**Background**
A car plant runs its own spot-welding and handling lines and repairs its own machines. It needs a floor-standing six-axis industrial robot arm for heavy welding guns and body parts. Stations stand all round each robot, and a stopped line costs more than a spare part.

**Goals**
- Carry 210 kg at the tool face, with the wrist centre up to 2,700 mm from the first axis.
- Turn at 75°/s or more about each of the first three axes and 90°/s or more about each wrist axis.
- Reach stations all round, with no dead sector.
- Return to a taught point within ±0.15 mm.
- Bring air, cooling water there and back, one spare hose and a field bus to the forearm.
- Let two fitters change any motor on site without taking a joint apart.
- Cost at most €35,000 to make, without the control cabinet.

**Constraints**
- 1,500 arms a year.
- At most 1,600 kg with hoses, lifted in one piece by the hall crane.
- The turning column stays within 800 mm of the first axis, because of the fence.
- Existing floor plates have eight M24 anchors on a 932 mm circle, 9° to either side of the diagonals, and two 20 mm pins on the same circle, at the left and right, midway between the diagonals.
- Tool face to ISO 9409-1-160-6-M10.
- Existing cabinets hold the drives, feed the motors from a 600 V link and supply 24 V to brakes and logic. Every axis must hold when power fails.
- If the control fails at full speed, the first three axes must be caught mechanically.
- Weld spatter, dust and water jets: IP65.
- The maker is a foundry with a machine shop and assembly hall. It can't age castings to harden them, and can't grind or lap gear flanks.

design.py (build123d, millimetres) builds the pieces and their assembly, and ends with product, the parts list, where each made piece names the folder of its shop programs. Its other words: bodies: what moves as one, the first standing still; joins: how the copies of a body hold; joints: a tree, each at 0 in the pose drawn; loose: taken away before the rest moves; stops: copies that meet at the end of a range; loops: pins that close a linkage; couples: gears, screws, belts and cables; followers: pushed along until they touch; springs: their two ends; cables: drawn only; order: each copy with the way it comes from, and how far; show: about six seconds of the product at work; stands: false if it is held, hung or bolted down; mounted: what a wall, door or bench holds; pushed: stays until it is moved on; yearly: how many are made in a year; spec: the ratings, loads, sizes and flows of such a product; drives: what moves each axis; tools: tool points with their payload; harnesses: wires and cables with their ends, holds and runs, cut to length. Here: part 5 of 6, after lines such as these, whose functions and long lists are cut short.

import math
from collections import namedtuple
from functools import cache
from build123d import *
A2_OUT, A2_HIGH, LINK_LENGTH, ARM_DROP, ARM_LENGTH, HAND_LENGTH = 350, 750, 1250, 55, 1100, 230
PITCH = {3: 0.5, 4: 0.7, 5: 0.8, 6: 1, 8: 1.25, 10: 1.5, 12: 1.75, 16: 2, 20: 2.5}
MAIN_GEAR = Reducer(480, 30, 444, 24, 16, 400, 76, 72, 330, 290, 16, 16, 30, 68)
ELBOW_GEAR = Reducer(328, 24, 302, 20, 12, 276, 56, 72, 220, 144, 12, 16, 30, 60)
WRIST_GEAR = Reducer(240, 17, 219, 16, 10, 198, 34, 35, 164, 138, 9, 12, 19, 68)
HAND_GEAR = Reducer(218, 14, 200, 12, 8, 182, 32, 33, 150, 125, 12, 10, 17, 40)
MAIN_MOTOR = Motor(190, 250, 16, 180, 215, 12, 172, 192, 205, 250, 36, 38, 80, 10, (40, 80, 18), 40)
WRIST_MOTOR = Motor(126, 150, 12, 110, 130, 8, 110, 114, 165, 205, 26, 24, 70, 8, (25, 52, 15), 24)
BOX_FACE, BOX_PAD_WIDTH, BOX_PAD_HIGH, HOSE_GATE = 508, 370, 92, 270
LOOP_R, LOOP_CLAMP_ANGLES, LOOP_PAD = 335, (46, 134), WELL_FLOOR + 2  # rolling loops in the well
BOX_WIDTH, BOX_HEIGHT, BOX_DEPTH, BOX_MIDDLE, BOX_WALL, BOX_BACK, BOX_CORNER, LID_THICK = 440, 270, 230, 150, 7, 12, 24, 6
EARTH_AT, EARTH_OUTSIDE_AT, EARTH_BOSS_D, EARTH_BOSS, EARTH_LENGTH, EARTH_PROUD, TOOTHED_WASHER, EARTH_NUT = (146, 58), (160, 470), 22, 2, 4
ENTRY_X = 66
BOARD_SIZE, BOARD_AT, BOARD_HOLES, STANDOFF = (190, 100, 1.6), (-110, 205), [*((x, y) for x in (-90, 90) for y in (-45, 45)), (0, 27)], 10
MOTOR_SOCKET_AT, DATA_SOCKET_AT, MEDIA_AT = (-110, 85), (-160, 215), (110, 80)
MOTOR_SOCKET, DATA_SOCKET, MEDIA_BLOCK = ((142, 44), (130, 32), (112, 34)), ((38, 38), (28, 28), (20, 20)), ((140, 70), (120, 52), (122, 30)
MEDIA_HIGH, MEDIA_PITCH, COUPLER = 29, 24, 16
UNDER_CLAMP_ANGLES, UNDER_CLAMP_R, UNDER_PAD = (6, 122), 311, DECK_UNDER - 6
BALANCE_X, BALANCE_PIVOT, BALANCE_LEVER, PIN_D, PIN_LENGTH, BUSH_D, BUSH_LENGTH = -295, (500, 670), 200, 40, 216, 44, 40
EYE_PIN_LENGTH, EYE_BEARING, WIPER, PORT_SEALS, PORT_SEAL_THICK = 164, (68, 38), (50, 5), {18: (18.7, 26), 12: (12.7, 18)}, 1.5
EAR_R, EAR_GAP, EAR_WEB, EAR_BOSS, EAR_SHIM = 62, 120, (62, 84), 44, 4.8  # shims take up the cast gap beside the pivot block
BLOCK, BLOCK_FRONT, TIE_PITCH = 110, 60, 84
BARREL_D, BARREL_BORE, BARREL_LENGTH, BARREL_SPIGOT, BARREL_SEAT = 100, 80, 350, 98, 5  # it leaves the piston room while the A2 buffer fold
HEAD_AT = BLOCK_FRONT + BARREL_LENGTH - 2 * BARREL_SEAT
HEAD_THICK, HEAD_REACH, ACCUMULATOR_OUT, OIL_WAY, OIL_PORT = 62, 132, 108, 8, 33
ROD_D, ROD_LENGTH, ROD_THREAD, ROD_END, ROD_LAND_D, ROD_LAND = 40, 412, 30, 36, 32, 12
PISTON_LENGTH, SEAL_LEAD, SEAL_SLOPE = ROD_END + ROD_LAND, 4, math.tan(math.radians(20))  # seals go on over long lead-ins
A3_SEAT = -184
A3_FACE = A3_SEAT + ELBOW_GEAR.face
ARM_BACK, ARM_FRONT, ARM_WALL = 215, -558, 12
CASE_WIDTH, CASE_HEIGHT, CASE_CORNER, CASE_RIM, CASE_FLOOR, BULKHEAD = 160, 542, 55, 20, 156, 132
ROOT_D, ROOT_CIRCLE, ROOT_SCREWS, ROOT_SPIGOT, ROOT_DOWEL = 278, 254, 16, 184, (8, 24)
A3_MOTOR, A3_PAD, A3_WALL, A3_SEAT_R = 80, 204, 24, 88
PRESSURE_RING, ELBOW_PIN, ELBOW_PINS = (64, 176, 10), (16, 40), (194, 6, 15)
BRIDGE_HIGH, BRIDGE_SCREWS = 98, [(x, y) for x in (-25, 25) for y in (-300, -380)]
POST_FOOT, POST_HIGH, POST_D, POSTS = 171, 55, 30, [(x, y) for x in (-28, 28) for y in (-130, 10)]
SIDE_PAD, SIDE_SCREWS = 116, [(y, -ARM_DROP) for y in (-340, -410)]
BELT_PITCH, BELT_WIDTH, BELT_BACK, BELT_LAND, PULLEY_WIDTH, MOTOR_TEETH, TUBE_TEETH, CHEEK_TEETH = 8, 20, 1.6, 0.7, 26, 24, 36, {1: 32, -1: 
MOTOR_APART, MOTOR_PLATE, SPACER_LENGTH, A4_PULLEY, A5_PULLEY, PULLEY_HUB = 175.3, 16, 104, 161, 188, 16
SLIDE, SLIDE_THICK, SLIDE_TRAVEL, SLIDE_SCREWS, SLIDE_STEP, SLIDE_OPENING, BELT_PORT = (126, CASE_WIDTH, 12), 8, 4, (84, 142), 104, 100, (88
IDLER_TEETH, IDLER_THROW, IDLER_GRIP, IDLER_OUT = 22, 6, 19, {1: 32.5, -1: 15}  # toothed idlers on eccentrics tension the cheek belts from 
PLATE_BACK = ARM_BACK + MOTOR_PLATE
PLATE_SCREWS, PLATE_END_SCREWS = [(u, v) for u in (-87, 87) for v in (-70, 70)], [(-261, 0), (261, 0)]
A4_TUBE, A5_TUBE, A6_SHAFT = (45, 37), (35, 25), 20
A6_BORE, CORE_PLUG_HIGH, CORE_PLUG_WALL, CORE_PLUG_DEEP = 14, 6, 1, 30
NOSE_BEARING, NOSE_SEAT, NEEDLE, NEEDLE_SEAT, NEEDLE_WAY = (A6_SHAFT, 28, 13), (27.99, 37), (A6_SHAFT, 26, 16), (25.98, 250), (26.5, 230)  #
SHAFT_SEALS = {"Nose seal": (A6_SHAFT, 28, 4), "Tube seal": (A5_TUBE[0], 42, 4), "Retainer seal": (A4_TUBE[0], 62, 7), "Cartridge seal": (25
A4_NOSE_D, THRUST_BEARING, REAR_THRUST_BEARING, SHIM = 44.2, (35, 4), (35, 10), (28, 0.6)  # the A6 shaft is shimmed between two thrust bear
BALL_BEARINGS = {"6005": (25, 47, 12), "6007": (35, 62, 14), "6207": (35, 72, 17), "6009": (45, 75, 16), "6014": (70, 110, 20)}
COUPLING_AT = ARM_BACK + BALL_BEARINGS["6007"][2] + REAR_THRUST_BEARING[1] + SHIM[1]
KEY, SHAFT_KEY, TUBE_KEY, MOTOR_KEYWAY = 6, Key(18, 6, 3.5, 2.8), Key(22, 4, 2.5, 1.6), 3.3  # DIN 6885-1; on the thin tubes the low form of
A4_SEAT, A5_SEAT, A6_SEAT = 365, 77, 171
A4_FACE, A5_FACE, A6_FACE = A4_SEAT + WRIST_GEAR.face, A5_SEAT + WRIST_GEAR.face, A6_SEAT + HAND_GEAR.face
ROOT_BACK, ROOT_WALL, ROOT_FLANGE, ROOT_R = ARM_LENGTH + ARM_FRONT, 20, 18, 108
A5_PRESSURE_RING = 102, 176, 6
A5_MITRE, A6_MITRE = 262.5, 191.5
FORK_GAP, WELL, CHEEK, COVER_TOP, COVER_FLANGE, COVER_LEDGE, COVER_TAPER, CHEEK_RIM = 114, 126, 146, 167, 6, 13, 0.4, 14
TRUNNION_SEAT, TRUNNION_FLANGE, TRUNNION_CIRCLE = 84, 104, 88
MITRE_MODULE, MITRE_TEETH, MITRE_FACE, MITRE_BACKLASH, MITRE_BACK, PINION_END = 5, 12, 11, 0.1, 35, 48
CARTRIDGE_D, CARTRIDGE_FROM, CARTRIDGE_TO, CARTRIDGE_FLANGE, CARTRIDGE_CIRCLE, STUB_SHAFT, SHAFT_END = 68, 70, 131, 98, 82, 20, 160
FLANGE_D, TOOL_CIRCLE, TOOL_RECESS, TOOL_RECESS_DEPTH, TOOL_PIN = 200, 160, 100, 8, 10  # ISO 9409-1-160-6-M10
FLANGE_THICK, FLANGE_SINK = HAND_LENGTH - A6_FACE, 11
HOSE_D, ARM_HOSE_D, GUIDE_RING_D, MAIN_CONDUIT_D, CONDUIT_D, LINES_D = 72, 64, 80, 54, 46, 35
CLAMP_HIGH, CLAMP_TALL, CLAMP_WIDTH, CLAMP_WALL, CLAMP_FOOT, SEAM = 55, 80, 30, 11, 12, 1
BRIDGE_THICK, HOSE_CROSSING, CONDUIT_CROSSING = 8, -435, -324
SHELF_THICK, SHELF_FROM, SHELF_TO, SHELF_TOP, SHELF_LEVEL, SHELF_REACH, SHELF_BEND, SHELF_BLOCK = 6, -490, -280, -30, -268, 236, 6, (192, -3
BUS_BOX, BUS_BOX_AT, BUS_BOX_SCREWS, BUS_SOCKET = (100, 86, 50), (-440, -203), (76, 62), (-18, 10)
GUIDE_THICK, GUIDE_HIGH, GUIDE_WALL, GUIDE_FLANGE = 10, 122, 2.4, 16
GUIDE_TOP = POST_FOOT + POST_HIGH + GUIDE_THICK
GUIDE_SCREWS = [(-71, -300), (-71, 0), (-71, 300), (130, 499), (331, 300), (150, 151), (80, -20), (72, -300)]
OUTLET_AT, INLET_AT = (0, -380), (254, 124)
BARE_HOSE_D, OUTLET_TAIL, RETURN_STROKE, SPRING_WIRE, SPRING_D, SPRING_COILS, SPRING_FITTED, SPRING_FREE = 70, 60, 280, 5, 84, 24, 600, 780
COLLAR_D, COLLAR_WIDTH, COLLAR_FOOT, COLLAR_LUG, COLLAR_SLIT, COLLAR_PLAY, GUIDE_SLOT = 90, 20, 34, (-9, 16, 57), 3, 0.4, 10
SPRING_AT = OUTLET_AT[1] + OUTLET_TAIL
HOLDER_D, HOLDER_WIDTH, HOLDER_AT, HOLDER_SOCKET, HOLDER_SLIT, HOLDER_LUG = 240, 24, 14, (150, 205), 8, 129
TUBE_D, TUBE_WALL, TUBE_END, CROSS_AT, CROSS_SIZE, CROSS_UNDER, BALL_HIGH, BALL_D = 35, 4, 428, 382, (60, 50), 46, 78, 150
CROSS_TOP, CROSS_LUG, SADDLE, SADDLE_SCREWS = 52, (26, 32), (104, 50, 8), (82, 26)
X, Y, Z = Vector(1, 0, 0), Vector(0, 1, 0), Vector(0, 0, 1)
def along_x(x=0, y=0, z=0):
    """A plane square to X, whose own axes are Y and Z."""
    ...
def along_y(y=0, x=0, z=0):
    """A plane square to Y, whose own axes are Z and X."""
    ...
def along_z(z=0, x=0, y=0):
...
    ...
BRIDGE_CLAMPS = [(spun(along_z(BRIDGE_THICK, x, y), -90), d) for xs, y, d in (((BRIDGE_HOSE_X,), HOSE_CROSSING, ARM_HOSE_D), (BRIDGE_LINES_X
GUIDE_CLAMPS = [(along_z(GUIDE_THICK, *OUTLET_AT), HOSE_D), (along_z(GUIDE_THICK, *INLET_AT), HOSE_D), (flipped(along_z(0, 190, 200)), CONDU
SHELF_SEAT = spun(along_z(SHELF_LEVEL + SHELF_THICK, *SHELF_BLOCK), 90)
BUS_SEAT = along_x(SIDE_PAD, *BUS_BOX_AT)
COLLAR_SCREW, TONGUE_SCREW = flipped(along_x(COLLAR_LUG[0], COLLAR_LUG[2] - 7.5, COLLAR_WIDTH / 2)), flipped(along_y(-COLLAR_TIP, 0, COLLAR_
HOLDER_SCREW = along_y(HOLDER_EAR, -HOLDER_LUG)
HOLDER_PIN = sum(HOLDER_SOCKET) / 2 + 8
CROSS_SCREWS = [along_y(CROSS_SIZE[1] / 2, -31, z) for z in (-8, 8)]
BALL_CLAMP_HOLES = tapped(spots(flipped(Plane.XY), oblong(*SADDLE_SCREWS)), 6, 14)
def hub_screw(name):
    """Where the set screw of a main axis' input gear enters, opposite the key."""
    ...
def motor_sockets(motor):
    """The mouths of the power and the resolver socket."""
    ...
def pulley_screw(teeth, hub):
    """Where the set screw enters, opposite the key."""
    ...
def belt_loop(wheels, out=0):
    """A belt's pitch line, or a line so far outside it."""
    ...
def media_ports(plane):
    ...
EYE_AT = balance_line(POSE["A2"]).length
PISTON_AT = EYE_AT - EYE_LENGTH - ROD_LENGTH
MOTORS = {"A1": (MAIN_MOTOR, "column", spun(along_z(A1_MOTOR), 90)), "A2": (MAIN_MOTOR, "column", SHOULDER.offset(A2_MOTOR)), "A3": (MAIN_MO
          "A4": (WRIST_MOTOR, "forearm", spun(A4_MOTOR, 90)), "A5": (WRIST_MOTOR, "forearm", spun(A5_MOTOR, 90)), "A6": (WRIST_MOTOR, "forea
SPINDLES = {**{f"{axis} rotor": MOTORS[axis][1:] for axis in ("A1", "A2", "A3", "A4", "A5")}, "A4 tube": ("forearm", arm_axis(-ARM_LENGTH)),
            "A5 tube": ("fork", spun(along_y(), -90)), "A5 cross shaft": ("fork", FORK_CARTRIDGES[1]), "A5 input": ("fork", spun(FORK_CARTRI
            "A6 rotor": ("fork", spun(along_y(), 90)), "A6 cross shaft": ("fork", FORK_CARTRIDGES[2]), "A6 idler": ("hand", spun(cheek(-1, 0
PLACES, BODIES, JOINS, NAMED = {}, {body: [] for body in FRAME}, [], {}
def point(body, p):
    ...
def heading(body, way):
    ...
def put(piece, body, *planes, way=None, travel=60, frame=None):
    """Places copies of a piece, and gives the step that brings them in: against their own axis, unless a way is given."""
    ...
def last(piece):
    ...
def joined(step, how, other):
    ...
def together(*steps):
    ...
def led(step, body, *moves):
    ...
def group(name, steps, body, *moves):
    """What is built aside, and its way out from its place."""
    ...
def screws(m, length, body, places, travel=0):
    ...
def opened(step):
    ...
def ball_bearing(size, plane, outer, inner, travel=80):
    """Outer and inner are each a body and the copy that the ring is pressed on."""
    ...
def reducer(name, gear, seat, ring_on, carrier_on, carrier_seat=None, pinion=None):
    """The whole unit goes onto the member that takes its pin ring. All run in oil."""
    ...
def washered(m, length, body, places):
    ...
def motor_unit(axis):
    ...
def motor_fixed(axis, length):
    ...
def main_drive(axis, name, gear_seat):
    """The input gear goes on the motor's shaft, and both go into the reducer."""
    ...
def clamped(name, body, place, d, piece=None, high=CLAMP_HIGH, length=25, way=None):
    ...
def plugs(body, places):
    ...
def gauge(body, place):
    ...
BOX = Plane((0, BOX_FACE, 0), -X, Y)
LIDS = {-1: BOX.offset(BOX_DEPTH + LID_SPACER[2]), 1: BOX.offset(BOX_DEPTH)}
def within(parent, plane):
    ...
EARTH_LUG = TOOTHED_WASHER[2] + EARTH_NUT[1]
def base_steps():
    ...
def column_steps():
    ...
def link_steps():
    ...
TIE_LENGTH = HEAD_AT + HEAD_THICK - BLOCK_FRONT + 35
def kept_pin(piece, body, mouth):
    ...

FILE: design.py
def balance_steps():
    head = along_z(HEAD_AT)
    steps = [put("Cylinder head", "cylinder", head), joined(put("Bush", "cylinder", head.offset(BARREL_SEAT + HEAD_SEAL[1]), way=-Z), "press", "Cylinder head-1"),
             joined(put("Rod seal", "cylinder", head.offset(BARREL_SEAT), way=-Z), "press", "Cylinder head-1"), put("Barrel O-ring", "cylinder", head.offset(BARREL_SEAT + HEAD_GROOVE[2] - 1.5), way=-Z),
             joined(put("Rod wiper", "cylinder", head.offset(HEAD_THICK - WIPER[1])), "press", "Cylinder head-1"),
             *group("piston", [put("Piston rod", "piston", along_z(PISTON_AT)), opened(put("Rod O-ring", "piston", along_z(PISTON_AT + ROD_GROOVE[1] + ROD_GROOVE[2] / 2))),
                               put("Piston", "piston", along_z(PISTON_AT - PISTON_LENGTH), way=-Z),
                               opened(put("Piston seal", "piston", along_z(PISTON_AT - PISTON_LENGTH + PISTON_GROOVE[1] + 0.5))),
                               joined(put("Piston guide ring", "piston", along_z(PISTON_AT - PISTON_LENGTH + GUIDE_GROOVE[1] + 0.1), way=-Z), "snap", "Piston-1")], "piston", -Z * 250),
             put("Barrel", "cylinder", along_z(BLOCK_FRONT - BARREL_SEAT), way=-Z, travel=BARREL_LENGTH + 20), put("Pivot block", "cylinder", along_z(), way=-Z),
             *(joined(put("Bush", "cylinder", cheek(side, BLOCK / 2 - BUSH_LENGTH)), "press", "Pivot block-1") for side in (1, -1)),
             put("Tie rod", "cylinder", *spots(along_z(BLOCK_FRONT - 20 + TIE_LENGTH), TIE_RODS), travel=TIE_LENGTH), put("Nut M12", "cylinder", *spots(head.offset(HEAD_THICK), TIE_RODS), travel=25),
             put("Rod eye", "piston", along_z(EYE_AT)), joined(put("Eye bearing", "piston", along_x(-EYE_BEARING[1] / 2, 0, EYE_AT)), "press", "Rod eye-1"),
             put("Grease nipple", "piston", within(along_z(EYE_AT), EYE_NIPPLE)), *(put("Eye spacer", "piston", within(along_z(EYE_AT), cheek(side, EYE_BEARING[1] / 2))) for side in (1, -1))]
    for piece, m, port in zip(("Accumulator", "Accumulator", "Pressure gauge", "Fill valve"), (18, 18, 12, 12), [*ACCUMULATORS, GAUGE_PORT, HEAD_PORTS[1]]):
        steps += [put(f"Bonded seal M{m}", "cylinder", within(head, port), travel=10), put(piece, "cylinder", within(head, port.offset(PORT_SEAL_THICK)), travel=25)]
    steps += [put("Head plug", "cylinder", within(head, HEAD_PORTS[0].offset(-1)), travel=20)]
    return [*group("counterbalance", steps, "cylinder", -Z * 130, Y * 10, -Z * 700),
            put("Pivot shim", "column", *(PIVOT.offset(side * (EAR_GAP - EAR_SHIM) / 2 - EAR_SHIM / 2) for side in (-1, 1)), way=Z, travel=100),
            *kept_pin("Pivot pin", "column", EAR_KEEPER), *kept_pin("Eye pin", "link arm", LUG_KEEPER)]


def key_in(body, shaft, d, middle):
    piece, key = ("Key", SHAFT_KEY) if d == STUB_SHAFT else ("Low key", TUBE_KEY)
    return put(piece, body, radial(shaft.offset(middle), d / 2 - key.seat, 0), travel=15)


def cartridge(body, housing="Bearing cartridge", shaft="Mitre shaft", keys=(PULLEY_KEY,), place=None):
    """A short shaft in two bearings, built aside and pushed into its bore."""
    on, axis = SPINDLES[body]
    place = place or axis
    shim, seat, (_, start, width) = ("Trunnion shim", TRUNNION_SEAT, TRUNNION_SEAL_GROOVE) if housing == "Trunnion" else ("Cartridge shim", WELL, CARTRIDGE_SEAL_GROOVE)
    steps = [put(housing, on, place), put(shim, on, place.offset(seat), way=-axis.z_dir), opened(put("Cartridge O-ring", on, place.offset(start + width / 2)))]
    fitted = put(shaft, body, axis, way=-axis.z_dir, travel=100)
    seats = (on, last(housing)), (body, last(shaft))
    steps += [ball_bearing("6005", flipped(axis.offset(CARTRIDGE_FROM + SEAT_WIDTH)), *seats), fitted,
              joined(put("Cartridge seal", on, flipped(axis.offset(CARTRIDGE_TO - SEAT_WIDTH - 1)), way=axis.z_dir), "press", last(housing)), ball_bearing("6005", axis.offset(CARTRIDGE_TO - SEAT_WIDTH), *seats),
              *(joined(key_in(body, axis, STUB_SHAFT, middle), "press", last(shaft)) for middle in keys)]
    NAMED[body] = last(shaft)
    if housing == "Trunnion":
        fixing = screws(6, 20, on, ring(place.offset(TRUNNION_TOP), TRUNNION_CIRCLE, 6))
    else:
        fixing = put("Countersunk screw", on, *ring(place.offset(CARTRIDGE_TO), CARTRIDGE_CIRCLE, 4, 0), travel=18)
    return [*group(body, steps, on, axis.z_dir * 150), fixing]


def circlip(body):
    return opened(put("Circlip", body, SPINDLES[body][1].offset(CLIP_GROOVE[1] + 0.05)))


def belt(piece, body, plane):
    """An endless belt is looped over its pulleys, for which "wound" is the nearest word"""
    return {"put": put(piece, body, plane.offset((PULLEY_WIDTH - BELT_WIDTH) / 2))["put"], "in_place": "wound"}


def cheek_steps(side, pulley, belt_piece, cover, *bodies):
    steps = []
    for body in bodies:
        seat = SPINDLES[body][1].offset(CARTRIDGE_TO)
        steps += [put(pulley, body, seat)]
        NAMED[body + " pulley"] = last(pulley)
    return [*group(belt_piece, [*steps, belt(belt_piece, "fork", cheek(side, CARTRIDGE_TO))], "fork", X * side * 40), *(circlip(body) for body in bodies),
            put("Belt tensioner", "fork", TENSIONERS[side]), screws(8, 30, "fork", [TENSIONER_SCREWS[side].offset(IDLER_GRIP)]),
            put(cover, "fork", cheek(side, CHEEK)), screws(6, 16, "fork", spots(cheek(side, CHEEK + COVER_FLANGE), cover_screws(side)))]


THRUST_RING, THRUST_RING_AT = (56, 71.8), A5_MITRE + PINION_END + BALL_BEARINGS["6207"][2]


def thrust_bearing(face, piece="Thrust bearing"):
    """With its shim, on a face of the A6 shaft's pinion or coupling."""
    return [put("Shim", "A6 rotor", face, way=Y, travel=1100), put(piece, "A6 rotor", face.offset(SHIM[1]), way=Y, travel=1100)]


def wrist_steps():
    a4, a5, a6 = (SPINDLES[body][1] for body in ("A4 tube", "A5 tube", "A6 rotor"))
    hand = [put("Tilt body", "hand", along_z()), *cartridge("A6 input", place=NOSE), *plugs("hand", TILT_PLUGS),
            *reducer("A6", HAND_GEAR, NOSE.offset(A6_SEAT), "hand", "flange", pinion=("A6 input", SPINDLES["A6 input"][1].offset(A6_SEAT))), circlip("A6 input"),
            screws(8, 35, "hand", case_screws(HAND_GEAR, NOSE.offset(A6_SEAT + HAND_GEAR.thick))),
            put("Tool flange", "flange", NOSE.offset(A6_FACE)), screws(10, 30, "flange", carrier_screws(HAND_GEAR, NOSE.offset(HAND_LENGTH - FLANGE_SINK))),
            joined(put("Sealing cap", "flange", NOSE.offset(HAND_LENGTH - TOOL_RECESS_DEPTH - 8)), "press", "Tool flange-1"),
            *reducer("A5", WRIST_GEAR, along_x(A5_SEAT), "hand", "fork", spun(along_x(A5_SEAT), 180), pinion=("A5 input", SPINDLES["A5 input"][1].offset(A5_SEAT))),
            screws(10, 40, "hand", case_screws(WRIST_GEAR, along_x(A5_SEAT + WRIST_GEAR.thick))), gauge("hand", TILT_GAUGE)]
    shaft = [put("A6 shaft", "A6 rotor", a6), joined(put("Core plug", "A6 rotor", a6.offset(A6_SPAN[0] + CORE_PLUG_DEEP), way=-Y, travel=CORE_PLUG_DEEP + 10), "press", "A6 shaft-1"),
             put("Shaft pinion", "A6 rotor", a6.offset(A6_MITRE), way=-Y),
             joined(put("Pin 6x30", "A6 rotor", radial(a6.offset(A6_MITRE + PINION_PIN), -15, 0)), "press", "Shaft pinion-1"), *thrust_bearing(a6.offset(A6_MITRE + PINION_HUB_END))]
    nose, tail = (within(a5, end) for end in A5_ENDS)
    inserts = ("Needle bearing", tail, NEEDLE_SEAT[1]), ("Needle bearing", nose, NEEDLE_SEAT[1]), ("Nose seal", nose, NOSE_SEAT[1]), ("Nose bearing", nose, NOSE_SEAT[1] - SHAFT_SEALS["Nose seal"][2])
    tube = [put("A5 tube", "A5 tube", a5), *(joined(put(piece, "A5 tube", end.offset(-depth), travel=depth + 5), "press", "A5 tube-1") for piece, end, depth in inserts),
            ball_bearing("6207", flipped(along_y(THRUST_RING_AT)), ("fork", "Fork-1"), ("A5 tube", "A5 tube-1"), 20), put("Pinion shim", "fork", flipped(along_y(A5_MITRE + PINION_END))),
            joined(put("Tube pinion", "A5 tube", a5.offset(A5_MITRE), way=-Y), "press", "A5 tube-1"), put("Set screw M6", "A5 tube", radial(a5.offset(A5_MITRE + PINION_PIN), 22, 0))]
    front_clip, rear_clip = (joined(put("Tube circlip", "A4 tube", a4.offset(start + 0.05), way=-Y, travel=100), "snap", "A4 tube-1") for _, start, _ in A4_GROOVES)
    outer = [put("A4 tube", "A4 tube", a4), rear_clip, ball_bearing("6009", flipped(a4.offset(ROOT_BEARING_TO)), ("forearm", "Wrist root-1"), ("A4 tube", "A4 tube-1")), front_clip,
             joined(put("Tube seal", "A4 tube", a4.offset(A4_SPAN[0]), way=-Y), "press", "A4 tube-1"), joined(key_in("A4 tube", a4, *A4_KEYS[0]), "press", "A4 tube-1"),
             *group("retainer", [put("Bearing retainer", "forearm", a4), joined(put("Retainer seal", "forearm", a4.offset(RETAINER_SEAL_AT)), "press", "Bearing retainer-1")], "forearm", Y * 1000),
             ball_bearing("6009", arm_axis(CASE_FLOOR - BALL_BEARINGS["6009"][2]), ("forearm", "Forearm-1"), ("A4 tube", "A4 tube-1"))]
    # The A5 input's cartridge passes through the fork into the carrier and centres it, before the carrier's screws go in
    return [put("Fork", "fork", along_z()), *(put("A5 buffer", "fork", place, travel=20) for place in A5_BUFFERS), *plugs("fork", FORK_PLUGS), put("Set screw M10x10", "fork", *(place.offset(-1) for place in FORK_DRAINS), travel=320), gauge("fork", FORK_GAUGE),
            put("Set screw M10x10", "fork", *(place.offset(-1) for place in CHEEK_PLUGS)), *group("hand", hand, "fork", -Y * 300), *cartridge("A5 input", shaft="Input shaft", keys=(INPUT_KEY, PULLEY_KEY), place=FORK_FLANGES[0]),
            *cartridge("A6 idler", "Trunnion", place=cheek(-1, 0)), ball_bearing("6014", cheek(-1, TRUNNION_SHOULDER), ("fork", "Fork-1"), ("hand", "Trunnion-1")),
            joined(put("Trunnion circlip", "hand", cheek(-1, TRUNNION_GROOVE[1] + 0.05)), "snap", "Trunnion-1"),
            put("A5 pressure ring", "fork", A5_CARRIER), screws(12, 35, "fork", carrier_screws(WRIST_GEAR, A5_CARRIER.offset(A5_PRESSURE_RING[2]))),
            *group("A6 shaft", shaft, "fork", Y * 200), *group("A5 tube", tube, "fork", Y * 1100),
            put("Thrust ring", "fork", along_y(THRUST_RING_AT), travel=1100),
            *cartridge("A5 cross shaft"), *cartridge("A6 cross shaft", place=FORK_FLANGES[2]),
            *cheek_steps(1, "Large cheek pulley", "A5 belt", "Large belt cover", "A5 input", "A5 cross shaft"), *cheek_steps(-1, "Cheek pulley", "A6 belt", "Small belt cover", "A6 idler", "A6 cross shaft"),
            *reducer("A4", WRIST_GEAR, along_y(A4_SEAT), "fork", "forearm", a4.offset(A4_SEAT), ("A4 tube", a4.offset(A4_SEAT))), screws(10, 40, "fork", case_screws(WRIST_GEAR, along_y(A4_SEAT + WRIST_GEAR.thick)), 1100),
            put("Wrist root", "forearm", a4, travel=1000), gauge("forearm", within(a4, ROOT_GAUGE)), *group("A4 tube", outer, "fork", Y * 1050),
            screws(12, 50, "forearm", carrier_screws(WRIST_GEAR, a4.offset(RETAINER_TO)))]


def rear_pulley(piece, body, plane, teeth, bore, hub=0):
    screw = within(plane, pulley_screw(teeth, hub))
    pulley, fixing = put(piece, body, plane, way=-Y if hub else Y, travel=120), put("Set screw M6", body, screw.offset(bore / 2 + 8 + pulley_screw(teeth, hub).origin.X), travel=22)
    NAMED[body + " pulley"] = last(piece)
    return [pulley, fixing if hub else led(fixing, body, screw.z_dir * (pitch_r(teeth) + 3 - bore / 2), Y * 200)]


REAR_BELTS = ("A4", A4_TUBE[0], A4_PULLEY, 0), ("A5", A5_TUBE[0], A5_PULLEY, 180)

def forearm_steps():
    body, flange = "forearm", flipped(arm_axis(ARM_FRONT - ROOT_FLANGE))
    steps = [joined(put("Pin 16x40", body, *(place.offset(-ELBOW_PIN[1] / 2) for place in ARM_PINS)), "press", "A3 carrier-1"),
             put("Forearm", body, along_z(), way=X, travel=260), put("Pressure ring", body, along_x(A3_FACE + A3_WALL), travel=200),
             screws(16, 60, body, carrier_screws(ELBOW_GEAR, along_x(A3_FACE + A3_WALL + PRESSURE_RING[2]))),
             put("Eye bolt", body, ARM_EYE, travel=20), gauge(body, ARM_GAUGE), *(put("Set screw M10x10", body, place.offset(-1)) for place in CASE_PLUGS),
             joined(put("Dowel", body, ARM_DOWEL[0].offset(-ROOT_DOWEL[1] / 2)), "press", "Forearm-1"),
             *group("wrist", wrist_steps(), body, -Y * 850),
             *(led(step, body, -Y * 50, (p.origin - flange.origin) * 2) for p in ring(flange, ROOT_CIRCLE, ROOT_SCREWS) for step in washered(10, 45, body, [p])),
             *main_drive("A3", "A3", along_x(A3_SEAT))]  # the wrist hangs in the hoist until this motor's brake holds the elbow
    for axis, d, at, side in REAR_BELTS:
        seat = SPINDLES[f"{axis} tube"][1].offset(ARM_LENGTH + at)
        steps += [joined(key_in(f"{axis} tube", seat, d, PULLEY_WIDTH / 2), "press", f"{axis} tube-1"), *rear_pulley(f"{axis} pulley", f"{axis} tube", seat, TUBE_TEETH, d),
                  belt("Motor belt", body, spun(arm_axis(at), side))]
    coupling = SPINDLES["A6 rotor"][1].offset(ARM_LENGTH + COUPLING_AT)
    steps += [put("Motor plate", body, arm_axis(ARM_BACK)), screws(8, 25, body, spots(arm_axis(PLATE_BACK - PLATE_SINK[1]), PLATE_SCREWS) + spots(arm_axis(ARM_BACK + SLIDE_LEVEL), PLATE_END_SCREWS)),
              together(joined(put("Bearing 6007 outer", body, arm_axis(ARM_BACK)), "press", "Motor plate-1"), joined(put("Bearing 6007 inner", "A5 tube", along_y(ARM_LENGTH + ARM_BACK)), "press", "A5 tube-1")),
              *thrust_bearing(flipped(coupling), "Rear thrust bearing")[::-1], put("Coupling", "A6 rotor", coupling), joined(put("Pin 6x40", "A6 rotor", radial(coupling.offset(COUPLING_PIN), -20, 90)), "press", "Coupling-1"),
              put("Motor spacer", body, arm_axis(PLATE_BACK), travel=100), motor_unit("A6"), *motor_fixed("A6", 130)]
    for axis, _, at, side in REAR_BELTS:
        seat = MOTORS[axis][2].offset(at - PLATE_BACK)
        pulley = flipped(seat.offset(PULLEY_WIDTH)) if side else seat
        slide = arm_axis(PLATE_BACK).shift_origin(MOTORS[axis][2].origin)
        unit = [put("Motor slide", body, slide.offset(-SLIDE_THICK)), motor_unit(axis), *motor_fixed(axis, 20), *rear_pulley("Motor pulley", f"{axis} rotor", pulley, MOTOR_TEETH, WRIST_MOTOR.shaft, PULLEY_HUB)]
        steps += [*group(f"{axis} motor", unit, body, Y * 120), *washered(8, 35, body, spots(slide, oblong(*SLIDE_SCREWS)))]
    return [*steps, *plugs(body, [within(arm_axis(ARM_BACK), port) for port in BELT_PORTS])]


HOLDER = Plane((0, HOLDER_AT - HAND_LENGTH, 0), -X, -Y)
CROSS_PLACE = Plane(HOLDER.origin - X * CROSS_AT, Z, -X)
SADDLE_PLACE = along_z(CROSS_TOP, -CROSS_AT, HOLDER.origin.Y)
SLEEVE = Plane(SADDLE_PLACE.offset(SADDLE[2] + BALL_HIGH).origin, X, -Y)
SPRING = along_y(SPRING_AT, OUTLET_AT[0], GUIDE_TOP + CLAMP_HIGH)
COLLAR = Plane(SPRING.offset(SPRING_FITTED + COLLAR_WIDTH).origin, X, -Y)


def dress_steps():
    body, bridge, plate = "forearm", along_z(BRIDGE_HIGH), along_z(GUIDE_TOP - GUIDE_THICK)
    steps = [put("Hose bridge", body, bridge), screws(8, 20, body, spots(bridge.offset(BRIDGE_THICK), BRIDGE_SCREWS))]
    for name, (place, d) in zip(("bridge", "lines left", "lines right", "conduit left", "conduit right"), BRIDGE_CLAMPS):
        steps += clamped(name, body, within(bridge, place), d, length=20)
    outlet, inlet, under = (within(plate, place) for place, _ in GUIDE_CLAMPS)
    guide = [put("Guide plate", body, plate), *clamped("motors", body, under, CONDUIT_D, length=20), put("Hose collar", "collar", COLLAR, way=Z), screws(6, 25, "collar", [within(COLLAR, COLLAR_SCREW)]),
             *washered(5, 16, "collar", [within(COLLAR, TONGUE_SCREW)])]
    shelf = [put("Media shelf", body, along_z()), put("Bus box", body, BUS_SEAT, way=-X), screws(5, 12, body, spots(BUS_SEAT.offset(SHELF_THICK), oblong(*BUS_BOX_SCREWS)))]
    swivel = [joined(put("Cross clamp", "flange", CROSS_PLACE), "clamp", "Holder tube-1"), put("Saddle", "flange", SADDLE_PLACE),
              together(put("Ball clamp", "flange", SADDLE_PLACE.offset(SADDLE[2])), put("End sleeve", "flange", SLEEVE)), screws(6, 20, "flange", spots(flipped(SADDLE_PLACE), oblong(*SADDLE_SCREWS)))]
    return [*steps, *group("shelf", shelf, body, X * 200), screws(8, 20, body, spots(along_x(SIDE_PAD + SHELF_THICK), SIDE_SCREWS)),
            put("Media block", body, SHELF_SEAT), screws(6, 35, body, spots(SHELF_SEAT.offset(MEDIA_HIGH), oblong(*MEDIA_BLOCK[1]))),
            put("Guide post", body, *spots(along_z(POST_FOOT), POSTS)), *group("guide", guide, body, Z * 100), screws(10, 80, body, spots(along_z(GUIDE_TOP), POSTS)),
            put("Guide cover", body, along_z(GUIDE_TOP), travel=130), screws(5, 12, body, spots(along_z(GUIDE_TOP + GUIDE_WALL), GUIDE_SCREWS)),
            put("Return spring", body, SPRING, way=-Y, travel=SPRING_FREE), *clamped("outlet", body, outlet, HOSE_D, "Outlet trumpet", length=20, way=-Y), *clamped("inlet", body, inlet, HOSE_D, "Inlet trumpet", CLAMP_TALL, 20),
            joined(put("Holder ring", "flange", HOLDER), "clamp", "Tool flange-1"), screws(8, 40, "flange", [within(HOLDER, HOLDER_SCREW)]),
            put("Holder tube", "flange", Plane(HOLDER.origin, Z, -X)), joined(put("Pin 6x40", "flange", within(HOLDER, along_z(-20, HOLDER_PIN))), "press", "Holder ring-1"),
            *group("swivel", swivel, "flange", -X * 90), screws(8, 45, "flange", [within(CROSS_PLACE, s) for s in CROSS_SCREWS]),
            joined(put("Tube plug", "flange", Plane(HOLDER.origin - X * TUBE_END, Z, -X)), "press", "Holder tube-1")]


def lid_steps():
    steps = [put("Lid gasket", "base", BOX.offset(BOX_DEPTH)), put("Lid spacer", "base", *spots(BOX.offset(BOX_DEPTH), lid_screws(-1)), travel=10)]
    for side, name, units, high, length, fixing in ((-1, "Box lid", ("Motor socket", "Data socket"), 4, 10, 20), (1, "Media lid", ("Media block",), MEDIA_HIGH, 35, 16)):
        lid = [put(name, "base", LIDS[side])]
        for (at, sizes, m), piece in zip(LID_UNITS[side], units):
            seat = within(LIDS[side], along_z(LID_THICK, *at))
            lid += [put(piece, "base", seat), screws(m, length, "base", spots(seat.offset(high), oblong(*sizes[1])))]
        steps += [*group(name.lower(), lid, "base", Y * 60), screws(6, fixing, "base", spots(LIDS[side].offset(LID_THICK), lid_screws(side)))]
    return [*steps, put("Well guard", "guard", along_z(), way=-Y, travel=600)]


ORDER = [*base_steps(), *column_steps(), *link_steps(), *balance_steps(), *forearm_steps(), *dress_steps(), *lid_steps()]


# ---------------------------------------------------------------- wiring

# Supplies. All come from the control cabinet, whose stop circuit drops the first two:
#   drives, 600 V link: one inverter an axis, 15 A (peak 40 A) for A1 to A3 and 7 A (peak 21 A) for A4 to A6, over the motor socket and cores 1 to 4 of each motor cable
#   brakes, 24 V: 1.2 A an axis, over the motor socket and cores 5 and 6 of each motor cable; they close when it is off
#   logic, 24 V 0.5 A: over the data socket to the resolver board, which makes 15, 5 and 3.3 V of it, and excites and reads each resolver and winding sensor over its own screened cable
#   field bus, 24 V 2 A: over the media block in the lid and the bus cable to the bus box on the forearm
# Screens: a motor cable's is clamped all round in the metal shells of both its plugs; a resolver cable's drain wire goes to pin 9, and over the board's standoffs to the earthed box
DATA_NETS = ("+24V", "GND", "TX_P", "TX_N", "RX_P", "RX_N")
BUS_NETS = ("BUS_24V", "BUS_A", "BUS_0V", "BUS_B")
CORE_COLOURS = ("white", "brown", "green", "yellow", "grey", "pink", "blue", "red", "black")  # DIN 47100, and the drain wire's sleeve
MEDIA_LINES, LINE_D = {"water in": "green", "water out": "green", "air": "blue", "spare": "black"}, 14
WELL_LEVELS = LOOP_PAD + CLAMP_HIGH, UNDER_PAD - CLAMP_HIGH


def resolver_nets(axis):
    """Four twisted pairs and the screen."""
    return "EXC", "GND", f"SIN_{axis}", f"SINR_{axis}", f"COS_{axis}", f"COSR_{axis}", f"TEMP_{axis}", "GND", "SCREEN"


def socket(copy, by, body, mouth, **more):
    return {"on": copy, "by": by, "at": point(body, mouth.origin), "out": heading(body, mouth.z_dir), "row": heading(body, mouth.x_dir), **more}


def breakout(body, at, along):
    return {"at": point(body, at), "along": heading(body, Vector(along).normalized())}


def past(body, *points):
    return [point(body, p) for p in points]


def rolling_loop(start, bend, end):
    """Round the well's floor from one angle, up in a half turn at the second, and back under the deck to the third."""
    (low, high), way = WELL_LEVELS, math.copysign(1, bend - start)
    r = (high - low) / 2
    half_turn = [(*polar(LOOP_R, bend + way * math.degrees(u / LOOP_R)), low + r + v) for u, v in (polar(r, a) for a in range(-90, 91, 45))]
    return past("base", *((*polar(LOOP_R + 15, start + (bend - start) * k / 4), low) for k in (1, 2, 3)), *half_turn, *((*polar(LOOP_R - 15, bend + (end - bend) * k / 4), high) for k in (1, 2, 3)))


def in_lid(at, depth):
    return flipped(within(LIDS[math.copysign(1, at[0])], along_z(LID_THICK - depth, *at)))


def cores(nets, amps):
    return [[net, str(pin), str(pin), colour, amps] for pin, (net, colour) in enumerate(zip(nets, CORE_COLOURS), 1)]


def cable_set():
    ends = {"power": socket("Motor socket-1", "heavy-duty 37", "base", in_lid(MOTOR_SOCKET_AT, LID_THICK + 6), amps=40, fitted_in_place=True),
            "earth": socket(last("Nut M8"), "ring M8", "base", within(BOX, Plane(EARTH_STUD.offset(EARTH_LUG).origin, Z, Y)))}
    cables = []
    for k, (axis, (motor, body, seat)) in enumerate(MOTORS.items()):
        plug, section, amps, d = ("M40 6", 4, 15, 12.4) if motor is MAIN_MOTOR else ("M23 6", 1.5, 7, 9)
        for name, by, mouth in zip(("motor", "resolver"), (plug, "M23 9"), motor_sockets(motor)):
            ends[f"{axis} {name}"] = socket(NAMED[axis][0], by, body, within(seat, mouth), keyed="insert coded for its axis", fitted_in_place=True)
        ends[f"{axis} input"] = {"board": "Resolver board-1", "ref": f"J{k + 1}", "keyed": "numbered sleeve"}
        phases = [(f"{axis}_{phase}", "black", amps) for phase in "UVW"] + [("PE", "green-yellow", 0), (f"{axis}_BRAKE", "red 0.75 mm2", 1.2), (f"{axis}_BRAKE_0V", "blue 0.75 mm2", 1.2)]
        cables += [{"kind": f"6x{section} screened robot cable", "d": d, "from": "power", "to": f"{axis} motor", "cores": [[net, str(6 * k + pin), str(pin), *rest] for pin, (net, *rest) in enumerate(phases, 1)]},
                   {"kind": "9x0.14 screened twisted-pair robot cable", "d": 5.6, "from": f"{axis} input", "to": f"{axis} resolver", "cores": cores(resolver_nets(axis), 0.05)}]
    clamps = "entry right", "well right", "under right", "deck", "duct", "conduit left", "conduit right", "motors"
    holds = {**{name: NAMED[name] for name in clamps}, "box": breakout("base", (ENTRY_X, BOX_FACE + 40, WELL_LEVELS[0]), Y),
             "column": breakout("column", (272, 182, 480), Z), "arm": breakout("forearm", (190, 245, 171), Y)}
    runs = [["power", 143, "box"], ["earth", 230, "power"], *([f"{axis} input", 225, "box"] for axis in MOTORS), ["box", 38, "entry right"],
            {"via": ["entry right", 328, "well right", 1795, *rolling_loop(LOOP_CLAMP_ANGLES[0], -92, UNDER_CLAMP_ANGLES[0]), "under right", 250, *past("column", (283, 138, 373)), "column"], "cover": "conduit 40"},
            {"via": ["column", 960, *past("column", (240, 150, 590), (160, 80, 590), (135, 10, 510), (135, -90, 464), (132, -190, 458), (60, -280, 448), (-20, -282, 448)), "deck",
                     680, *past("column", (-339, -264, 470), (-385, -332, 576)), "duct",
                     1930, *past("link arm", (-290, -10, 300), (-315, 0, 650), (-290, 0, 1000), (-305, 0, 1195), (-370, -50, 1310), (-410, -180, 1340)), *past("forearm", (-330, -320, 170)), "conduit left", 222, "conduit right",
                     625, *past("forearm", (170, -275, 165), (200, -150, 170)), "motors"], "cover": "conduit 34"},
            ["motors", 45, "arm"]]
    for axis, (start, lengths, points) in MOTOR_LEADS.items():
        runs += [[start, length, *past(MOTORS[axis][1], *points), f"{axis} {name}"] for name, length in zip(("motor", "resolver"), lengths)]
    return {"name": "Cable set", "after": "Guide plate-1", "ends": ends, "holds": holds, "runs": runs, "cables": cables, "wires": [["PE", "power.37", "earth.1", "4 mm2 green-yellow"]]}


# Where each motor's leads branch off, the lengths of its two cables, and their way
MOTOR_LEADS = {"A1": ("column", (425, 485), [(200, 260, 580), (80, 300, 590)]), "A2": ("column", (575, 600), [(275, 170, 640), (290, 20, 745)]),
               "A3": ("arm", (400, 415), [(230, 345, 130), (290, 330, 30)]), "A4": ("arm", (215, 235), [(210, 350, 135)]),
               "A5": ("arm", (535, 560), [(230, 350, 90), (255, 395, -140)]), "A6": ("arm", (430, 455), [(230, 390, 110), (250, 470, 10)])}


def data_lead():
    ends = {"board": {"board": "Resolver board-1", "ref": "J7"}, "socket": socket("Data socket-1", "M23 6", "base", in_lid(DATA_SOCKET_AT, LID_THICK + 6))}
    return {"name": "Data lead", "after": "Guide plate-1", "ends": ends, "runs": [["board", 230, "socket"]],
            "cables": [{"kind": "6x0.25 screened cable", "from": "board", "to": "socket", "cores": cores(DATA_NETS, 0.5)}]}


def dress_pack():
    inlets, outlets = media_ports(in_lid(MEDIA_AT, 0)), media_ports(SHELF_SEAT.offset(MEDIA_HIGH + COUPLER))
    ends = {"bus inlet": socket("Media block-2", "M12 4", "base", inlets[-1]), "bus box": socket("Bus box-1", "M12 4", "forearm", spots(BUS_SEAT.offset(14), [BUS_SOCKET])[0])}
    cables = [{"kind": "4x0.75 screened robot cable", "from": "bus inlet", "to": "bus box", "cores": cores(BUS_NETS, 2)}]
    clamps = "entry left", "well left", "under left", "side", "front", "bridge", "lines left", "lines right"
    holds = {**{name: NAMED[name] for name in clamps}, "box": breakout("base", (-ENTRY_X, BOX_FACE + 50, WELL_LEVELS[0]), Y), "shelf": breakout("forearm", (165, -425, 100), (1, 0.2, -1.5))}
    runs = [["bus inlet", 185, "box"], ["box", 48, "entry left"],
            {"via": ["entry left", 328, "well left", 1535, *rolling_loop(LOOP_CLAMP_ANGLES[1], 222, UNDER_CLAMP_ANGLES[1]), "under left",
                     800, *past("column", (-20, 318, 345), (100, 325, 415), (230, 345, 470), (380, 280, 475)), "side"], "cover": "violet conduit 40"},
            {"via": ["side", 900, *past("column", (450, -130, 430), (340, -335, 400), (150, -450, 393)), "front",
                     2720, *past("column", (-340, -385, 400), (-435, -400, 485), (-470, -420, 643)), NAMED["link low"]["at"], NAMED["link high"]["at"], *past("link arm", (-530, -40, 1260)), *past("forearm", (-500, -330, 200)), "bridge"], "cover": "violet conduit 48"},
            ["bridge", 95, "lines left", 193, "lines right", 130, "shelf"], ["shelf", 360, *past("forearm", (225, -450, -60), (230, -458, -150)), "bus box"]]
    for (line, colour), inlet, outlet, (inside, outside) in zip(MEDIA_LINES.items(), inlets, outlets, ((192, 350), (190, 355), (192, 365), (210, 375))):
        ends |= {f"{line} inlet": socket("Media block-2", "fitting", "base", inlet), f"{line} outlet": socket("Media block-1", "fitting", "forearm", outlet)}
        cables.append({"kind": f"{colour} PU hose", "d": LINE_D, "from": f"{line} inlet", "to": f"{line} outlet"})
        runs += [[f"{line} inlet", inside, "box"], ["shelf", outside, point("forearm", outlet.offset(160).origin + X * 25), f"{line} outlet"]]
    return {"name": "Dress pack", "after": "Guide plate-1", "ends": ends, "holds": holds, "runs": runs, "cables": cables}


HARNESSES = [cable_set(), data_lead(), dress_pack()]


# ---------------------------------------------------------------- pieces

ORANGE, BLACK, GREY, BLUE, STEEL, DARK = "#e2701c paint", "black plastic", "#b9bab6 paint", "#463680 plastic", "steel", "blackened steel"
# The iron is EN-GJS-600-3. The shop can't age A356 to T6, so it stays as cast, and the screws that load it have washers and long threads
IRON, CAST_ALU, ALU, C45, GEAR_STEEL, MILD = "ductile iron", "aluminium A356", "aluminium 6061-T6", "steel C45", "case-hardening steel 16MnCr5", "mild steel S235"


def female(holes):
    return [{"male": False, "d": h.thread, "pitch": h.pitch, "from": list(h.at), "to": list(h.at + h.along * h.length)} for h in holes if h.thread]


def male(d, start, end, pitch=None):
    return [{"male": True, "d": d, "pitch": pitch or PITCH[d], "from": [0, 0, start], "to": [0, 0, end]}]


MADE = {
    "Base": (IRON, ORANGE), "Column": (IRON, ORANGE, female(COLUMN_HOLES)), "Link arm": (IRON, ORANGE, female(LINK_HOLES)), "Forearm": (CAST_ALU, ORANGE, female(ARM_TOOLING + ARM_HOLES)),
    "Wrist root": (CAST_ALU, ORANGE, female(ROOT_HOLES)), "Fork": (CAST_ALU, ORANGE, female(FORK_TOOLING + FORK_HOLES)), "Tilt body": (CAST_ALU, ORANGE, female(TILT_HOLES)),
    "Large belt cover": (CAST_ALU, ORANGE), "Small belt cover": (CAST_ALU, ORANGE), "Shoulder band": ("steel DC01", "#2b2b2e paint"), "Tool flange": (C45, DARK),
    "Mitre shaft": (GEAR_STEEL, STEEL), "Tube pinion": (GEAR_STEEL, STEEL), "Shaft pinion": (GEAR_STEEL, STEEL), "Input shaft": (C45, STEEL),
    "A4 tube": ("structural steel S355", STEEL), "A5 tube": ("structural steel S355", STEEL), "A6 shaft": ("hardened shaft steel", STEEL), "Coupling": (C45, STEEL, female(COUPLING_HOLES)),
    "Bearing cartridge": (C45, STEEL), "Trunnion": (C45, STEEL), "Motor plate": (ALU, ORANGE), "Motor spacer": (ALU, ORANGE),
    "Stop block": (C45, DARK), "Gauge cartridge": ("free-cutting steel 11SMnPb30", DARK, male(GAUGE_M, -GAUGE_SHANK, -GAUGE_RELIEF)),
    "Pivot block": (C45, "black paint", female(PIVOT_BLOCK_HOLES)), "Cylinder head": (C45, "black paint"), "Barrel": ("structural steel S355", "black paint"), "Rod eye": (C45, "black paint", female(ROD_EYE_HOLES)),
    "Piston": (IRON, STEEL, female(tapped([along_z(PISTON_THREAD)], ROD_THREAD, PISTON_THREAD, ROD_PITCH))), "Pivot pin": ("alloy steel 42CrMo4", STEEL),
    "Piston rod": ("hardened shaft steel", "chrome", male(ROD_THREAD, -PISTON_LENGTH, -ROD_LAND - ROD_RELIEF, ROD_PITCH) + male(ROD_THREAD, ROD_LENGTH + ROD_RELIEF, ROD_LENGTH + ROD_END, ROD_PITCH)),
    "Connection box": (CAST_ALU, "black paint"), "Box lid": (MILD, "black paint"), "Lid gasket": ("foam", "black rubber"), "Resolver board": ("FR4", "green"),
    "Hose bridge": (MILD, "dark grey paint"), "Media shelf": (MILD, GREY), "Guide plate": ("aluminium 5052-H32", GREY), "Guide post": (ALU, "aluminium"), "Guide cover": ("ABS", "#c3c5c2 plastic"),
    "Holder ring": (CAST_ALU, GREY), "Holder tube": (ALU, "aluminium"), "Cross clamp": (ALU, "aluminium"), "Saddle": ("aluminium 5052-H32", "aluminium"), "Well guard": ("HDPE", BLACK),
    "Stop ring": ("structural steel S355", DARK, female(STOP_RING_HOLES)), "Pressure ring": ("wear steel 450 HB", DARK),
    "A1 dog": (C45, DARK), "Eye pin": ("alloy steel 42CrMo4", STEEL), "Motor slide": (MILD, ORANGE), "Media lid": (MILD, "black paint"), "Well liner": ("ABS", BLACK),
    "A1 buffer": ("structural steel S355", "zinc steel"), "A2 buffer": ("structural steel S355", "zinc steel"), "Keeper plate": (MILD, DARK), "Eye spacer": ("structural steel S355", DARK),
    "Bearing retainer": (C45, STEEL), "A5 pressure ring": ("wear steel 450 HB", DARK), "Cartridge shim": ("steel DC01", STEEL), "Trunnion shim": ("steel DC01", STEEL),
    "Hose collar": ("acetal (POM)", BLACK), "Return spring": ("spring steel", DARK), "Rating plate": ("aluminium 5052-H32", "aluminium"), "A3 buffer": ("structural steel S355", DARK),
}


def bought(name, material, finish, grams, threads=None, **more):
    return {"bought": name, "material": material, "finish": finish, "grams": grams, **({"threads": threads} if threads else {}), **more}


def reducer_pieces(name, gear, grams, sold_as):
    parts = ("pin ring", "main bearing", "lip seal", "O-ring", "carrier", "lobed disc", "crank", "input gear")
    threads = {"carrier": female(tapped(carrier_screws(gear, along_z(gear.face)), gear.out_m, gear.out_depth)), "input gear": name in ("Main", "A3") and female(tapped([hub_screw(name)], 6, 9))}
    looks = {"pin ring": (STEEL, DARK if name == "A6" else ORANGE), "lip seal": ("rubber FKM", "black rubber"), "O-ring": ("rubber NBR", "black rubber")}
    return {f"{name} {part}": bought(sold_as, *looks.get(part, (STEEL, STEEL)), mass, threads.get(part)) for part, mass in zip(parts, grams)}


def motor_pieces(name, grams, sold_as):
    parts = {"case": ("aluminium", "#1d1d1f paint"), "stator": ("copper", "copper"), "rotor": (STEEL, STEEL), "brake": (STEEL, DARK), "bearing": (STEEL, STEEL), "resolver": (STEEL, "brass")}
    return {f"{name} {part}": bought(sold_as, *look, mass) for (part, look), mass in zip(parts.items(), grams)}


def bearing_pieces(size):
    bore, outside, width = BALL_BEARINGS[size]
    sold_as = "BEARING 6005" if size == "6005" else f"ball bearing {size}-2RS, {bore} x {outside} x {width}"
    return {f"Bearing {size} {which}": bought(sold_as, STEEL, STEEL, round(share * width * (outside ** 2 - bore ** 2) / 230)) for which, share in (("inner", 0.3), ("outer", 0.7))}


def hose_part(name, grams, threads=None):
    return bought(name, "PA6-GF30", "#262628 plastic", grams, threads)


def timing_belt(wheels):
    teeth = round(belt_loop(wheels).length / BELT_PITCH)
    return bought(f"timing belt round-tooth {BELT_PITCH} mm, {BELT_WIDTH} wide, carbon cord, endless, {teeth * BELT_PITCH} long, {teeth} teeth", "rubber", "black rubber", round(0.8 * teeth), flexible=True)


def timing_pulley(teeth, bore, grams, hub=0):
    screw = pulley_screw(teeth, hub)
    return bought(f"timing pulley HTD {BELT_PITCH}M, {teeth} teeth, {BELT_WIDTH} mm belt, bore {bore}, keyway", STEEL, STEEL, grams, bore != STUB_SHAFT and female(tapped([screw], 6, -screw.origin.X - bore / 2)))


PIECES = {
    **{name: {"folder": name.lower().replace(" ", "_"), **dict(zip(("material", "finish", "threads"), facts))} for name, facts in MADE.items()},
    **reducer_pieces("Main", MAIN_GEAR, (32000, 2500, 250, 11, 42000, 7500, 2300, 1470), "two-stage cycloidal reducer with main bearings, 7000 N m, ratio 241"),
    **reducer_pieces("A3", ELBOW_GEAR, (16500, 1400, 140, 8, 20500, 3900, 1000, 1690), "two-stage cycloidal reducer with main bearings, 4900 N m, ratio 241"),
    **reducer_pieces("A4", WRIST_GEAR, (4500, 350, 60, 6, 5500, 1000, 65, 950), "hollow-shaft cycloidal reducer with main bearings, 1600 N m, ratio 119"),
    **reducer_pieces("A5", WRIST_GEAR, (4500, 350, 60, 6, 5500, 1000, 220, 110), "two-stage cycloidal reducer with main bearings, 1600 N m, ratio 121"),
    **reducer_pieces("A6", HAND_GEAR, (3500, 260, 50, 5, 4900, 800, 160, 90), "two-stage cycloidal reducer with main bearings, 1000 N m, ratio 121"),
    **motor_pieces("Main motor", (7000, 10000, 6500, 2500, 370, 260), "AC servo motor 600 V 5.5 kW 3500 rpm, 28 N m at 15 A standing, peak 72 N m, with 24 V brake of 45 N m and resolver"),
    **motor_pieces("Wrist motor", (3300, 2800, 2050, 1100, 130, 140), "AC servo motor 600 V 2.2 kW 4500 rpm, 10 N m at 7 A standing, peak 30 N m, with shaft 24 x 70, 24 V brake of 12 N m and resolver"),
    **{name: piece for size in BALL_BEARINGS for name, piece in bearing_pieces(size).items()},
    **{name: {"bought": "ISO4762 " + name.split()[1], "finish": DARK} for name in PLACES if name.startswith("Screw")},
    "Set screw M6": {"bought": "ISO4026 M6x8"}, "Set screw M10x10": {"bought": "ISO4026 M10x10"},
    **{f"Pin 6x{length}": bought(f"slotted spring pin ISO 8752 6 x {length}, heavy duty, 26 kN", "spring steel", DARK, round(0.14 * length, 1)) for length in (30, 40)},

    "Pin 4x24": bought("slotted spring pin ISO 8752 4 x 24, heavy duty, 11 kN", "spring steel", DARK, 1.5),
    "Pin 16x40": bought("slotted spring pin ISO 8752 16 x 40, heavy duty, 171 kN", "spring steel", DARK, 39),
    "Tie rod": {"bought": f"ROD M12x{TIE_LENGTH}", "material": "alloy steel 42CrMo4"}, "Rod O-ring": {"bought": "ORING 28x2.5", "material": "rubber NBR"}, "Nut M12": {"bought": "ISO4032 M12"},
    "Blanking screw": {"bought": "ISO4017 M16x45"}, "Washer M16": {"bought": "ISO7089 M16"}, "Barrel O-ring": {"bought": "ORING 87x3", "material": "rubber NBR"},
    "Needle bearing": bought("sealed drawn cup needle bearing HK2016-2RS, 20 x 26 x 16, greased for life", STEEL, STEEL, 18), "Nose bearing": bought("needle bearing RNA 4902, 20 x 28 x 13", STEEL, STEEL, 22),
    "A3 input bearing": bought("needle bearing RNA 4905, 30 x 42 x 17", STEEL, STEEL, 61), "Rear thrust bearing": bought("sealed thrust ball bearing 51104, 20 x 35 x 10, greased for life", STEEL, STEEL, 40),
    **{name: bought(f"rotary shaft seal {bore} x {outside} x {width}", "rubber FKM", "black rubber", round(width * (outside ** 2 - bore ** 2) / 650)) for name, (bore, outside, width) in SHAFT_SEALS.items()},
    "Cartridge O-ring": {"bought": "ORING 64x2.5", "material": "rubber NBR"}, "Tube circlip": bought("light external circlip for a 45 mm shaft", "spring steel", DARK, 3.5),
    "Pinion shim": bought("shim ring DIN 988 56 x 72, chosen at assembly", STEEL, STEEL, 6),
    "Motor pulley": timing_pulley(MOTOR_TEETH, WRIST_MOTOR.shaft, 480, PULLEY_HUB), "A4 pulley": timing_pulley(TUBE_TEETH, A4_TUBE[0], 840),
    "A5 pulley": timing_pulley(TUBE_TEETH, A5_TUBE[0], 950), "Large cheek pulley": timing_pulley(CHEEK_TEETH[1], STUB_SHAFT, 820), "Cheek pulley": timing_pulley(CHEEK_TEETH[-1], STUB_SHAFT, 510),
    "Motor belt": timing_belt(MOTOR_WHEELS), "A5 belt": timing_belt(CHEEK_WHEELS[1]), "A6 belt": timing_belt(CHEEK_WHEELS[-1]),
    "Key": bought("parallel key DIN 6885 A 6 x 6 x 18", STEEL, STEEL, 5), "Circlip": bought("external circlip for a 20 mm shaft", "spring steel", DARK, 1.3),
    "Trunnion circlip": bought("external circlip for a 70 mm shaft", "spring steel", DARK, 22), "Thrust ring": bought("support and shim rings DIN 988 56 x 72, chosen at assembly", STEEL, STEEL, 50),
    "Belt tensioner": bought("toothed idler HTD 8M, 22 teeth, on a sealed bearing with eccentric core", STEEL, STEEL, 390),
    "Main input seal": bought("rotary shaft seal 56 x 68 x 8", "rubber FKM", "black rubber", 14), "A3 input seal": bought("rotary shaft seal 30 x 60 x 8", "rubber FKM", "black rubber", 24),
    "Core plug": bought("cup plug DIN 443 14, with sealing coat", STEEL, "zinc steel", 2.6),
    "Sealing cap": bought("end cap seal 42 x 7", "rubber NBR", "black rubber", 14), "Oil plug": bought("screw plug DIN 906 M18 x 1.5, magnetic", STEEL, DARK, 15, male(18, -10, 0, 1.5)),
    "Countersunk screw": {"bought": "ISO10642 M6x16", "finish": DARK}, "Washer M10": {"bought": "ISO7089 M10"}, "Dowel": {"bought": "ISO2338 8x24"}, "Low key": bought("parallel key DIN 6885-3 A 6 x 4 x 22", STEEL, STEEL, 4),
    "Thrust bearing": bought("needle thrust bearing AXK 2035 with two washers AS 2035, 20 x 35 x 4", STEEL, STEEL, 16), "Shim": bought("shim rings DIN 988 20 x 28, chosen at assembly", STEEL, STEEL, 1.4),
    "Eye bearing": bought("sealed double-row cylindrical roller bearing NNF 5008, 40 x 68 x 38, 79 kN, with grease groove", STEEL, STEEL, 560),
    "Pivot shim": bought("support and shim rings DIN 988 40 x 50, chosen at assembly", STEEL, STEEL, 26),
    "Grease nipple": bought("grease nipple DIN 71412 A M8 x 1", STEEL, "zinc steel", 4.4, male(8, -5.5, 0, 1)),
    "Rod wiper": bought("metal-cased rod wiper 40 x 50 x 5", "rubber NBR", "black rubber", 10), "Piston guide ring": bought("split guide ring 80 x 75 x 9.5", "acetal (POM)", BLACK, 8),
    **{f"Bonded seal M{m}": bought(f"bonded seal M{m}, {bore} x {outside} x {PORT_SEAL_THICK}, nitrile, 400 bar", STEEL, "zinc steel", m / 7) for m, (bore, outside) in PORT_SEALS.items()},
    "Cable seal": bought("slit sealing insert for twelve cables in a 54 bore, 12 long, IP66", "rubber NBR", "black rubber", 20),
    "A5 buffer": bought("polyurethane rubber buffer 40 x 6, M6", "rubber", "black rubber", 20, male(6, -10, 0)),
    "Bush": bought("wrapped bush 40 x 44 x 40, PTFE on steel", "phosphor bronze", "bronze", 78), "Rod seal": bought("rod seal 40 x 50 x 7", "rubber NBR", "black rubber", 6),
    "Piston seal": bought("piston seal 80 x 70 x 7", "rubber NBR", "black rubber", 10),
    "Accumulator": bought("diaphragm accumulator 0.99 litre, 250 bar", STEEL, "black paint", 3400, male(18, -15, 0, 1.5)), "Head plug": bought("screw plug DIN 906 M12 x 1.5, with sealing coat", STEEL, DARK, 5.5, male(12, -10, 0, 1.5)),
    "Pressure gauge": bought("pressure gauge 50, 250 bar", "stainless steel 304", "chrome", 130, male(12, -10, 0, 1.5)), "Fill valve": bought("fill valve M12 x 1.5, 400 bar", STEEL, "zinc steel", 45, male(12, -10, 0, 1.5)),
    "Hose clamp": hose_part("split conduit clamp 64, 55 high", 210), "Guide ring": hose_part("split sliding hose guide 80, bell-mouthed, 80 high", 290),
    "Main conduit clamp": hose_part("split conduit clamp 54, 55 high", 190), "Conduit clamp": hose_part("split conduit clamp 46, 55 high", 170),
    "Outlet trumpet": hose_part("sliding hose trumpet 72, 55 high, with spring seat", 480), "Inlet trumpet": hose_part("split hose trumpet 72, 80 high, with gripping insert", 480), "Tube plug": bought("end plug for tube 35 x 4", "LDPE", BLACK, 5),
    "Ball clamp": hose_part("ball-joint hose clamp 72 with star insert", 650, male(16, -SADDLE[2] - 18, 0) + female(BALL_CLAMP_HOLES)), "End sleeve": hose_part("ball-joint hose clamp 72 with star insert", 600),
    "Conduit fitting": hose_part("flanged conduit fitting 54", 60), "Line clamp": hose_part("split conduit clamp 35, 55 high", 140),
    "Motor socket": bought("heavy-duty panel socket, size 24, six modules, 36 contacts and earth, 690 V 40 A", "aluminium", "grey paint", 420), "Data socket": bought("M23 panel socket, 6 contacts, 160 V 7 A", "brass", "nickel", 50),
    "Eye bolt": bought("eye bolt DIN580 M10, 230 kg, steel C15E", STEEL, DARK, 93, male(10, -17, 0)),
    "Bus box": bought("field-bus terminal box 24 V with M12 socket", "aluminium", GREY, 420, female(tapped(spots(along_z(), oblong(*BUS_BOX_SCREWS)), 5, 10))),
    "Media block": bought("bulkhead block for four hoses and one cable", "aluminium", "black paint", 750),
    "Standoff": bought("hexagon standoff M3 x 10, male and female", "brass", "brass", 2, male(3, -6, 0) + female(tapped([along_z(STANDOFF)], 3, 7))),
    "Earth stud": {"bought": f"ROD M8x{EARTH_LENGTH}", "finish": "zinc steel"}, "Nut M8": {"bought": "ISO4032 M8", "finish": "zinc steel"},
    "Toothed washer": bought("serrated contact washer DIN 6798 A 8.4", "spring steel", "zinc steel", 0.7), "Washer M5": bought("large washer ISO 7093 M5", STEEL, "zinc steel", 1.4),
    "Washer M8": bought("small washer ISO 7092 M8, 300 HV", STEEL, DARK, 1.5), "Lid spacer": bought("spacer washer 6.4 x 12 x 2", STEEL, "zinc steel", 1.3),
}

AXES = [("A1", "base", "column", Z), ("A2", "column", "link arm", X), ("A3", "link arm", "forearm", X), ("A4", "forearm", "fork", -Y), ("A5", "fork", "hand", X), ("A6", "hand", "flange", -Y)]
RATINGS = {"A1": (5750, 13000, 86), "A2": (5750, 14000, 84), "A3": (4900, 11000, 84), "A4": (1450, 3000, 100), "A5": (1400, 3000, 110), "A6": (900, 1500, 184)}  # N m, N m, degrees a second


def hinge(name, on, moves, at, axis, **more):
    return {"name": name, "type": "hinge", "on": on, "moves": moves, "at": point(moves, at), "axis": heading(moves, axis), **more}
